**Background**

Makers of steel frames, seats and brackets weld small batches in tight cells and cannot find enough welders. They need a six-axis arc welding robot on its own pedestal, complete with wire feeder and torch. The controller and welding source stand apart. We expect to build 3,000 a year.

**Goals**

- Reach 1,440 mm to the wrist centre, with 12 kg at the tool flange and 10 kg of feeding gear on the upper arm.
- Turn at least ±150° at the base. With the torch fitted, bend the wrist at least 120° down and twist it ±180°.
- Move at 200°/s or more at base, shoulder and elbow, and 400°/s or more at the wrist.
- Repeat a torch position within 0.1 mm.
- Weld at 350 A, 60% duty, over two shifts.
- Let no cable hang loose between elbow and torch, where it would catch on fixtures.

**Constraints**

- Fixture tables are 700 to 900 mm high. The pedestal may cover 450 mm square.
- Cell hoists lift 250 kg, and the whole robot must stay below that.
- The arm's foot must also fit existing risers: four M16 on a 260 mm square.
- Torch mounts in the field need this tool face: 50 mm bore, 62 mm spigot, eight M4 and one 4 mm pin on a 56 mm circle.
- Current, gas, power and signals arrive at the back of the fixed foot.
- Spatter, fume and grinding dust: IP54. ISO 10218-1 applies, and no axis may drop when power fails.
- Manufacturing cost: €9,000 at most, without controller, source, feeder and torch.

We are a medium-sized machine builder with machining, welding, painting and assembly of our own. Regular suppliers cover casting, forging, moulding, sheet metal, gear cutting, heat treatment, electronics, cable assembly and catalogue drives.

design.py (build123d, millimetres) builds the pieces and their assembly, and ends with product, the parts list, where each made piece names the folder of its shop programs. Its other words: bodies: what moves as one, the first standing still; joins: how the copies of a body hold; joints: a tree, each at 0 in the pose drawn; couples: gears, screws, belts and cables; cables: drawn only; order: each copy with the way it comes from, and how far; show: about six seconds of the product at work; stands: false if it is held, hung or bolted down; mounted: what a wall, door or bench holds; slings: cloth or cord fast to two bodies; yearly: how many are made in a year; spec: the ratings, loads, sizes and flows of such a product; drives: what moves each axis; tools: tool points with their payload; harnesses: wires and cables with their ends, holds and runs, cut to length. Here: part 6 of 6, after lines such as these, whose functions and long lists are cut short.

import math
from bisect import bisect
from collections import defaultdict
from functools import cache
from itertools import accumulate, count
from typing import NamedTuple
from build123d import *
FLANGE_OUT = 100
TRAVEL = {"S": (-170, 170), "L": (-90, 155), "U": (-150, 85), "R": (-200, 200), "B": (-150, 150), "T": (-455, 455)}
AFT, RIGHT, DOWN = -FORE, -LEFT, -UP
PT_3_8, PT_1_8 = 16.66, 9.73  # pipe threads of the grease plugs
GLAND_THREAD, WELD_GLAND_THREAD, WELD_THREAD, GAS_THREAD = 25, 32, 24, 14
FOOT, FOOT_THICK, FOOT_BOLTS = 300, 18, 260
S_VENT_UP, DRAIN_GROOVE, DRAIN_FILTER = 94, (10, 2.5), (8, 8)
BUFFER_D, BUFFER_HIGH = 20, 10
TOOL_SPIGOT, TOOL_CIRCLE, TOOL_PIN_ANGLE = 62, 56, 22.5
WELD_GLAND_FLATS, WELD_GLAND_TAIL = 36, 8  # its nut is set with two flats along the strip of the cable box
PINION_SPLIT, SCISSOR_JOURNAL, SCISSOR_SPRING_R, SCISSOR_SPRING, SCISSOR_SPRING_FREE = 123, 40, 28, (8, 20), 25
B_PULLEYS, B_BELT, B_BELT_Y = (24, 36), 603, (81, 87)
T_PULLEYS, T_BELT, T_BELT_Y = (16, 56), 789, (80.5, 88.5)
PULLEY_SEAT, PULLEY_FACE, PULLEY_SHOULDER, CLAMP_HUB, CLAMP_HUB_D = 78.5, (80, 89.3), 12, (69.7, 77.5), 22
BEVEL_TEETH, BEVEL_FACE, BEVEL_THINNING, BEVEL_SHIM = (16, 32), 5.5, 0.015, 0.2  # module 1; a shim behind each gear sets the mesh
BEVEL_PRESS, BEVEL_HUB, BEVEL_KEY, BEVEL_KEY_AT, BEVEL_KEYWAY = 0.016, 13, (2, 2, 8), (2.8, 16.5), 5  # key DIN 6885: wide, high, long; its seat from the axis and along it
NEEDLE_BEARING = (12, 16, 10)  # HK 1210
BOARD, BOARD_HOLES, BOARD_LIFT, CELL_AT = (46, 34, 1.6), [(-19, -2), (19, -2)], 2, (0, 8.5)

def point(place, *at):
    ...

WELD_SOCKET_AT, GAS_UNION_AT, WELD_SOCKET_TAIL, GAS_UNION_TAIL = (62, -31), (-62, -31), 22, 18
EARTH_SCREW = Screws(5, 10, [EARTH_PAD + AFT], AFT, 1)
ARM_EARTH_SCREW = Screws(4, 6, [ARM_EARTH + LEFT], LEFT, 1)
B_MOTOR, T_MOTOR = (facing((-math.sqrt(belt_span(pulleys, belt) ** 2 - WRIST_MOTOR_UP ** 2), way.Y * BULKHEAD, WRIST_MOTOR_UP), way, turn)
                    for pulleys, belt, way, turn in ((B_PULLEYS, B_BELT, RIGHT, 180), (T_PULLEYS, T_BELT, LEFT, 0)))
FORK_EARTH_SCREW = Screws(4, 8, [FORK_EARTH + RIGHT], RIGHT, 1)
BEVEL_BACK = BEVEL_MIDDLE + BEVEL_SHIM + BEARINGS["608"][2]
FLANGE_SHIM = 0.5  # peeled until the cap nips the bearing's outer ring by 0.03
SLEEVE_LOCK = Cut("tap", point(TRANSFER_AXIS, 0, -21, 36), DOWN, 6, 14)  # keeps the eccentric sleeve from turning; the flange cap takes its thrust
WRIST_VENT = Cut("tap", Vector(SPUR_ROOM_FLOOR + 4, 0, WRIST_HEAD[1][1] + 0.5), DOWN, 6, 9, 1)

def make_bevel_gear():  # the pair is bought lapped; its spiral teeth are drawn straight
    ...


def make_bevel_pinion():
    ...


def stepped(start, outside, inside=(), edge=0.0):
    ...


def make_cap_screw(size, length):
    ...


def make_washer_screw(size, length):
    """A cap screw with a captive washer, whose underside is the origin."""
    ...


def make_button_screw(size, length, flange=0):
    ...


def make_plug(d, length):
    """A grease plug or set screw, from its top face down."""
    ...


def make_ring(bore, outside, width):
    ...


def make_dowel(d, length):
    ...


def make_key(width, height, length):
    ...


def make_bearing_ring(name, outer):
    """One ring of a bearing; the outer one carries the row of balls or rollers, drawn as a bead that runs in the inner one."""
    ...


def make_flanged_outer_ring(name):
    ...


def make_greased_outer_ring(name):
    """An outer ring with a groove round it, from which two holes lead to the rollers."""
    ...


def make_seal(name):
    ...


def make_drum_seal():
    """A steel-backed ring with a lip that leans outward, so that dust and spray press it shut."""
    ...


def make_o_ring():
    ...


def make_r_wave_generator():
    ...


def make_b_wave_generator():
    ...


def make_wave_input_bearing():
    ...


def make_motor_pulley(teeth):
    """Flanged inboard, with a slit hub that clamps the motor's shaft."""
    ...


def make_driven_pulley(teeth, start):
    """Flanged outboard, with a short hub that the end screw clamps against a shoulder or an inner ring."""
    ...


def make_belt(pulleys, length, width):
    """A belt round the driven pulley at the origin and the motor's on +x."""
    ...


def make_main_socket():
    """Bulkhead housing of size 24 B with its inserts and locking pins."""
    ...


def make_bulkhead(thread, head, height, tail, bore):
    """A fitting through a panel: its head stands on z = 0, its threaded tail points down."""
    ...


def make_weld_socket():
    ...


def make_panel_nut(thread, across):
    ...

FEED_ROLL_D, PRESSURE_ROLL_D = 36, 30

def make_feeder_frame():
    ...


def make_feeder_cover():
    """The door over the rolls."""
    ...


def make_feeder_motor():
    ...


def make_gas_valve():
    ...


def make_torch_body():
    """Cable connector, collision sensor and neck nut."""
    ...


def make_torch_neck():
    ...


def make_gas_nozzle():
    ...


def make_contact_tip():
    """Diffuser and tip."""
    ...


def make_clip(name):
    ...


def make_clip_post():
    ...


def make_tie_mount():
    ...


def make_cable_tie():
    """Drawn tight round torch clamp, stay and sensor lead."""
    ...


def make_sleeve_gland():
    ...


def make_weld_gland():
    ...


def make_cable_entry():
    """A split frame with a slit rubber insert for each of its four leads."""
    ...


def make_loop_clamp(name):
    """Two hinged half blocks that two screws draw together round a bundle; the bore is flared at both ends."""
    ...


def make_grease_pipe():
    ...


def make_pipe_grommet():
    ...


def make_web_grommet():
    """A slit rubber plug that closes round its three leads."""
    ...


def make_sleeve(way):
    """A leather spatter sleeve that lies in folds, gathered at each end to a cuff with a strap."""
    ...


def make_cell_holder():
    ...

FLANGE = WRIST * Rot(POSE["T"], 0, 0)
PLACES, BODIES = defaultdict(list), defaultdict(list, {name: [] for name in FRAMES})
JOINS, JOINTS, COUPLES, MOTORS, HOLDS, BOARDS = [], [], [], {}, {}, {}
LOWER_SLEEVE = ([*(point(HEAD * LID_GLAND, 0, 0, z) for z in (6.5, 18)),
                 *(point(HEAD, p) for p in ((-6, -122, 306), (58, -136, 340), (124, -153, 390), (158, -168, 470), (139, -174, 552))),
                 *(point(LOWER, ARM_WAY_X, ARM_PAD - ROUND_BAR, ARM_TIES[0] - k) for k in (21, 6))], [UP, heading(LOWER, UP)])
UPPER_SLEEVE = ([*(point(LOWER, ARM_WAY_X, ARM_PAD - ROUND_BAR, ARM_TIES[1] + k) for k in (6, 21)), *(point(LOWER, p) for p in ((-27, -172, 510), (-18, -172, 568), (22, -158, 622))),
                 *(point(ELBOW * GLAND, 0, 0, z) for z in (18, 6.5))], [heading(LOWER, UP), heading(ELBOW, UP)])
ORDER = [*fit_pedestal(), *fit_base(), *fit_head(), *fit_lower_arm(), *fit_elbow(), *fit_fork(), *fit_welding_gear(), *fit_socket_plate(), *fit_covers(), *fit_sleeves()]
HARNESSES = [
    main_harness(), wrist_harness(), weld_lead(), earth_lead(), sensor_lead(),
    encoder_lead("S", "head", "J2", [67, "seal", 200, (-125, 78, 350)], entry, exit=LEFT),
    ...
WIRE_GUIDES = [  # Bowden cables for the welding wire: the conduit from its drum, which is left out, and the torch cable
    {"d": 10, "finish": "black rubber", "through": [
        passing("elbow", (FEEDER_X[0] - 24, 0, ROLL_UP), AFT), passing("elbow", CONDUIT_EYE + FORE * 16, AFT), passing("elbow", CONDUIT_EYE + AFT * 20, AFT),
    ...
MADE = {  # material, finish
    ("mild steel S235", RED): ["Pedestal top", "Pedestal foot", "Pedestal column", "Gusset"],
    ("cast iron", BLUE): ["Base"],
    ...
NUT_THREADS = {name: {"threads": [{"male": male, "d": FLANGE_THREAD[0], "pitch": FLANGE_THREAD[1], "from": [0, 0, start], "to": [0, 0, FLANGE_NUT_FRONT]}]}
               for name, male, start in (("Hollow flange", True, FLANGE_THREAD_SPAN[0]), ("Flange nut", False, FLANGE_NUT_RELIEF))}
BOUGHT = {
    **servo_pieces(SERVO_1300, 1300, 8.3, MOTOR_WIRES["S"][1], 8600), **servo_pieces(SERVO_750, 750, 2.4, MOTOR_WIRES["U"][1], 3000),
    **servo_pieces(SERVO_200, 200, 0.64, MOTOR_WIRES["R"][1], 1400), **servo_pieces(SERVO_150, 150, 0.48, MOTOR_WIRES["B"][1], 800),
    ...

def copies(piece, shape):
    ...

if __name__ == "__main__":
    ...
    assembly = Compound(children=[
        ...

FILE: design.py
        *copies("R wave generator", make_r_wave_generator()),  # R wave generator
        *copies("B wave generator", make_b_wave_generator()),  # B wave generator
        *copies("Wave input bearing", make_wave_input_bearing()),  # Wave input bearing
        *copies("Bearing 608 inner", make_bearing_ring("608", outer=False)),  # Bearing 608 inner
        *copies("Bearing 608 outer", make_flanged_outer_ring("608")),  # Bearing 608 outer
        *copies("Bearing 688 inner", make_bearing_ring("688", outer=False)),  # Bearing 688 inner
        *copies("Bearing 688 outer", make_bearing_ring("688", outer=True)),  # Bearing 688 outer
        *copies("Bearing 6811 inner", make_bearing_ring("6811", outer=False)),  # Bearing 6811 inner
        *copies("Bearing 6811 outer", make_bearing_ring("6811", outer=True)),  # Bearing 6811 outer
        *copies("Bearing 6812 inner", make_bearing_ring("6812", outer=False)),  # Bearing 6812 inner
        *copies("Bearing 6812 outer", make_bearing_ring("6812", outer=True)),  # Bearing 6812 outer
        *copies("Bearing RAU7008 inner", make_bearing_ring("RAU7008", outer=False)),  # Bearing RAU7008 inner
        *copies("Bearing RAU7008 outer", make_bearing_ring("RAU7008", outer=True)),  # Bearing RAU7008 outer
        *copies("Bearing RB9016 inner", make_bearing_ring("RB9016", outer=False)),  # Bearing RB9016 inner
        *copies("Bearing RB9016 outer", make_greased_outer_ring("RB9016")),  # Bearing RB9016 outer
        *copies("Needle bearing", make_ring(*NEEDLE_BEARING)),  # Needle bearing
        *copies("Roll gear seal", make_seal("Roll gear seal")),  # Roll gear seal
        *copies("Roll rear seal", make_seal("Roll rear seal")),  # Roll rear seal
        *copies("Roll nose seal", make_seal("Roll nose seal")),  # Roll nose seal
        *copies("Flange seal", make_seal("Flange seal")),  # Flange seal
        *copies("Flange rear seal", make_seal("Flange rear seal")),  # Flange rear seal
        *copies("Drum seal", make_drum_seal()),  # Drum seal
        *copies("Weld cable clip", make_clip("Weld cable clip")),  # Weld cable clip
        *copies("Deck clip", make_clip("Deck clip")),  # Deck clip
        *copies("Wrist clip", make_clip("Wrist clip")),  # Wrist clip
        *copies("Clip post", make_clip_post()),  # Clip post
        *copies("Tie mount", make_tie_mount()),  # Tie mount
        *copies("Cable tie", make_cable_tie()),  # Cable tie
        *copies("Main loop clamp", make_loop_clamp("Main")),  # Main loop clamp
        *copies("Weld loop clamp", make_loop_clamp("Weld")),  # Weld loop clamp
        *copies("B motor pulley", make_motor_pulley(B_PULLEYS[0])),  # B motor pulley
        *copies("B driven pulley", make_driven_pulley(B_PULLEYS[1], PULLEY_SEAT)),  # B driven pulley
        *copies("T motor pulley", make_motor_pulley(T_PULLEYS[0])),  # T motor pulley
        *copies("T driven pulley", make_driven_pulley(T_PULLEYS[1], BEVEL_BACK)),  # T driven pulley
        *copies("B belt", make_belt(B_PULLEYS, B_BELT, 6)),  # B belt
        *copies("T belt", make_belt(T_PULLEYS, T_BELT, 8)),  # T belt
        *copies("Grease plug", make_plug(PT_3_8, 10)),  # Grease plug
        *copies("Small grease plug", make_plug(PT_1_8, 8)),  # Small grease plug
        *copies("Wrist plug", make_plug(12, 10)),  # Wrist plug
        *copies("Wrist vent plug", make_plug(WRIST_VENT.d, 6)),  # Wrist vent plug
        *copies("Drain filter", make_plug(*DRAIN_FILTER)),  # Drain filter
        *copies("Sleeve lock screw", make_plug(SLEEVE_LOCK.d, 10)),  # Sleeve lock screw
        *copies("Scissor spring", make_ring(SCISSOR_SPRING[0] / 2, *SCISSOR_SPRING)),  # Scissor spring
        *copies("Bevel shim", make_ring(8.05, 11, BEVEL_SHIM)),  # Bevel shim
        *copies("Foot washer", make_ring(17, 30, 3)),  # Foot washer
        *copies("O-ring", make_o_ring()),  # O-ring
        *copies("Earth screw", make_cap_screw(EARTH_SCREW.size, EARTH_SCREW.length)),  # Earth screw
        *copies("Arm earth screw", make_cap_screw(ARM_EARTH_SCREW.size, ARM_EARTH_SCREW.length)),  # Arm earth screw
        *copies("Fork earth screw", make_cap_screw(FORK_EARTH_SCREW.size, FORK_EARTH_SCREW.length)),  # Fork earth screw
        *copies("Flange shim", make_ring(81, 85.8, FLANGE_SHIM)),  # Flange shim
        *copies("Foot dowel", make_dowel(12, 30)),  # Foot dowel
        *copies("Tool dowel", make_dowel(4, 12)),  # Tool dowel
        *copies("Dowel 5x14", make_dowel(5, 14)),  # Dowel 5x14
        *copies("Dowel 6x16", make_dowel(6, 16)),  # Dowel 6x16
        *copies("Dowel 8x24", make_dowel(8, 24)),  # Dowel 8x24
        *copies("Dowel 10x24", make_dowel(10, 24)),  # Dowel 10x24
        *copies("Bevel gear", make_bevel_gear()),  # Bevel gear
        *copies("Bevel pinion", make_bevel_pinion()),  # Bevel pinion
        *copies("Stop buffer", stepped(-8, [(6, 0), (BUFFER_D, BUFFER_HIGH)], edge=0.8)),  # Stop buffer
        *copies("Roll key", make_key(8, 5, 20)),  # Roll key
        *copies("Bevel key", make_key(*BEVEL_KEY)),  # Bevel key
        *copies("End cap", stepped(0, [(40, 4)], edge=0.4)),  # End cap
        *copies("Board spacer", make_ring(3.2, 6, BOARD_LIFT)),  # Board spacer
        *copies("Cell holder", make_cell_holder()),  # Cell holder
        *copies("Backup cell", stepped(-12.5, [(14.5, 12.5)], edge=0.5)),  # Backup cell
        *copies("Main socket", make_main_socket()),  # Main socket
        *copies("Weld socket", make_weld_socket()),  # Weld socket
        *copies("Weld socket nut", make_panel_nut(WELD_THREAD, 30)),  # Weld socket nut
        *copies("Gas union", make_bulkhead(GAS_THREAD, 19, 14, GAS_UNION_TAIL, 6)),  # Gas union
        *copies("Gas union nut", make_panel_nut(GAS_THREAD, 17)),  # Gas union nut
        *copies("Conduit eye", make_bulkhead(16, 24, 18, 14, 10)),  # Conduit eye
        *copies("Conduit eye nut", make_panel_nut(16, 22)),  # Conduit eye nut
        *copies("Sleeve gland", make_sleeve_gland()),  # Sleeve gland
        *copies("Weld gland", make_weld_gland()),  # Weld gland
        *copies("Weld gland nut", make_panel_nut(WELD_GLAND_THREAD, WELD_GLAND_FLATS)),  # Weld gland nut
        *copies("Gland nut", make_panel_nut(GLAND_THREAD, 30)),  # Gland nut
        *copies("Cable entry", make_cable_entry()),  # Cable entry
        *copies("Grease pipe", make_grease_pipe()),  # Grease pipe
        *copies("Pipe grommet", make_pipe_grommet()),  # Pipe grommet
        *copies("Web grommet", make_web_grommet()),  # Web grommet
        *copies("Lower sleeve", make_sleeve(LOWER_SLEEVE)),  # Lower sleeve
        *copies("Upper sleeve", make_sleeve(UPPER_SLEEVE)),  # Upper sleeve
        *copies("Feeder frame", make_feeder_frame()),  # Feeder frame
        *copies("Feeder cover", make_feeder_cover()),  # Feeder cover
        *copies("Feeder motor", make_feeder_motor()),  # Feeder motor
        *copies("Gas valve", make_gas_valve()),  # Gas valve
        *copies("Feed roll", make_ring(10, FEED_ROLL_D, 16)),  # Feed roll
        *copies("Pressure roll", make_ring(10, PRESSURE_ROLL_D, 16)),  # Pressure roll
        *copies("Torch body", make_torch_body()),  # Torch body
        *copies("Torch neck", make_torch_neck()),  # Torch neck
        *copies("Contact tip", make_contact_tip()),  # Contact tip
        *copies("Gas nozzle", make_gas_nozzle()),  # Gas nozzle
        *copies("Button screw M4x10", make_button_screw(4, 10)),  # Button screw M4x10
        *copies("Button screw M4x12", make_button_screw(4, 12)),  # Button screw M4x12
        *copies("Button screw M5x16", make_button_screw(5, 16)),  # Button screw M5x16
        *copies("Cap screw M3x8", make_cap_screw(3, 8)),  # Cap screw M3x8
        *copies("Cap screw M3x10", make_cap_screw(3, 10)),  # Cap screw M3x10
        *copies("Cap screw M4x8", make_cap_screw(4, 8)),  # Cap screw M4x8
        *copies("Cap screw M4x10", make_cap_screw(4, 10)),  # Cap screw M4x10
        *copies("Cap screw M4x12", make_cap_screw(4, 12)),  # Cap screw M4x12
        *copies("Cap screw M4x16", make_cap_screw(4, 16)),  # Cap screw M4x16
        *copies("Cap screw M4x25", make_cap_screw(4, 25)),  # Cap screw M4x25
        *copies("Cap screw M4x35", make_cap_screw(4, 35)),  # Cap screw M4x35
        *copies("Cap screw M4x80", make_cap_screw(4, 80)),  # Cap screw M4x80
        *copies("Cap screw M5x8", make_cap_screw(5, 8)),  # Cap screw M5x8
        *copies("Cap screw M5x10", make_cap_screw(5, 10)),  # Cap screw M5x10
        *copies("Cap screw M5x12", make_cap_screw(5, 12)),  # Cap screw M5x12
        *copies("Cap screw M5x20", make_cap_screw(5, 20)),  # Cap screw M5x20
        *copies("Cap screw M5x25", make_cap_screw(5, 25)),  # Cap screw M5x25
        *copies("Cap screw M5x35", make_cap_screw(5, 35)),  # Cap screw M5x35
        *copies("Cap screw M6x16", make_cap_screw(6, 16)),  # Cap screw M6x16
        *copies("Cap screw M6x20", make_cap_screw(6, 20)),  # Cap screw M6x20
        *copies("Cap screw M6x30", make_cap_screw(6, 30)),  # Cap screw M6x30
        *copies("Cap screw M6x55", make_cap_screw(6, 55)),  # Cap screw M6x55
        *copies("Cap screw M8x25", make_cap_screw(8, 25)),  # Cap screw M8x25
        *copies("Cap screw M8x40", make_cap_screw(8, 40)),  # Cap screw M8x40
        *copies("Cap screw M10x40", make_cap_screw(10, 40)),  # Cap screw M10x40
        *copies("Cap screw M16x40", make_cap_screw(16, 40)),  # Cap screw M16x40
        *copies("Washer screw M6x45", make_washer_screw(6, 45)),  # Washer screw M6x45
        *copies("Washer screw M8x50", make_washer_screw(8, 50)),  # Washer screw M8x50
        *copies("Washer screw M10x45", make_washer_screw(10, 45)),  # Washer screw M10x45
        *copies("Flanged screw M4x8", make_button_screw(4, 8, flange=9.4)),  # Flanged screw M4x8
    ])

# At the joint: rated and peak N m, degrees a second. The ratios are 100, 100, 101, 74, 75 and 40.
# Rated: L by its reducer, the others by their motors less the losses. Peak: S by its motor, T by its gears, the others by their reducers.
# At full reach with 12 kg, a ramp of 0.3 s asks 1200 N m of S; S at full speed with L on such a ramp tilts the S reducer with 2145 N m, of 2150 allowed and 4300 for a moment.
# With the arm half raised both together would ask more of L than its peak. There the controller lengthens the ramp of L, and holds the same limit on the tilt.
RATINGS = {"S": (620, 1390, 260), "L": (600, 1500, 230), "U": (205, 612, 260), "R": (31, 65, 470), "B": (24, 44, 470), "T": (15, 30, 700)}
JOB = [  # S, L, U, R, B, T; seconds; arc on. Two level seams round a corner, then the torch is lifted, shown to the nozzle cleaner and brought back.
    ((14, 1, -1, -6, 1, 1), 0.8, True), ((28, 7, -6, -13, 5, -2), 0.8, True), ((27, 17, -18, -15, 7, -28), 0.8, True), ((26, 26, -31, -16, 9, -50), 0.8, True),
    ((22, 29, -49, -15, 24, -38), 0.6, False), ((-45, -12, -8, 60, -130, 90), 1.5, False), ((0, 0, 0, 0, 0, 0), 1.3, False)]

product = {
    "name": "Six-axis arc welding robot",
    "yearly": 3000,
    "pieces": {name: {"folder": name.lower().replace(" ", "_"), "material": material, "finish": finish} | NUT_THREADS.get(name, {})
               for (material, finish), names in MADE.items() for name in names} | BOUGHT,
    "bodies": BODIES,
    "joins": JOINS,  # screws are set with thread locker, and the faces and plugs of grease chambers with liquid gasket
    # The ranges are the bare robot's. With the torch cable in, the controller keeps R within 150, B within 135 down and 90 up, and T within 210
    "joints": sorted(JOINTS, key=lambda joint: "SLURBT".index(joint["name"]) if joint["name"] in TRAVEL else 6),
    "couples": COUPLES,  # the T belt passes the B axis, so the T motor also turns 3.5 times as far as B does
    "drives": [{"joint": axis, "by": MOTORS[axis][2][:2], "rated": rated, "peak": peak, "speed": speed, "brake": True} | ({"with": "B"} if axis == "T" else {})
               for axis, (rated, peak, speed) in RATINGS.items()],
    "tools": [{"on": "Hollow flange-1", "at": list(point(FLANGE, FLANGE_OUT, 0, 0)), "payload_kg": 12}],
    "harnesses": HARNESSES,
    "slings": [["Lower sleeve-1", "head", "lower arm"], ["Upper sleeve-1", "lower arm", "elbow"]],
    "cables": WIRE_GUIDES,  # the torch cable also carries current, gas and the sensor's pair, and comes with the torch
    "order": ORDER,
    "show": [{"move": dict(zip(TRAVEL, angles)), "seconds": seconds, "steady": welding} for angles, seconds, welding in JOB],
    "stands": False,
    "mounted": ["Pedestal foot-1"],
    "spec": {"grams": 211000,
             "ip": 54,
             "loads": [{"on": "Hollow flange-1", "newtons": 118, "way": list(DOWN)}, {"on": "Feeder frame-1", "newtons": 98, "way": list(DOWN)}],  # 12 kg and 10 kg
             "mates": [["Hollow flange-1", f"PCD {TOOL_CIRCLE}"], ["Base-1", f"holes {FOOT_BOLTS}"]]},
}
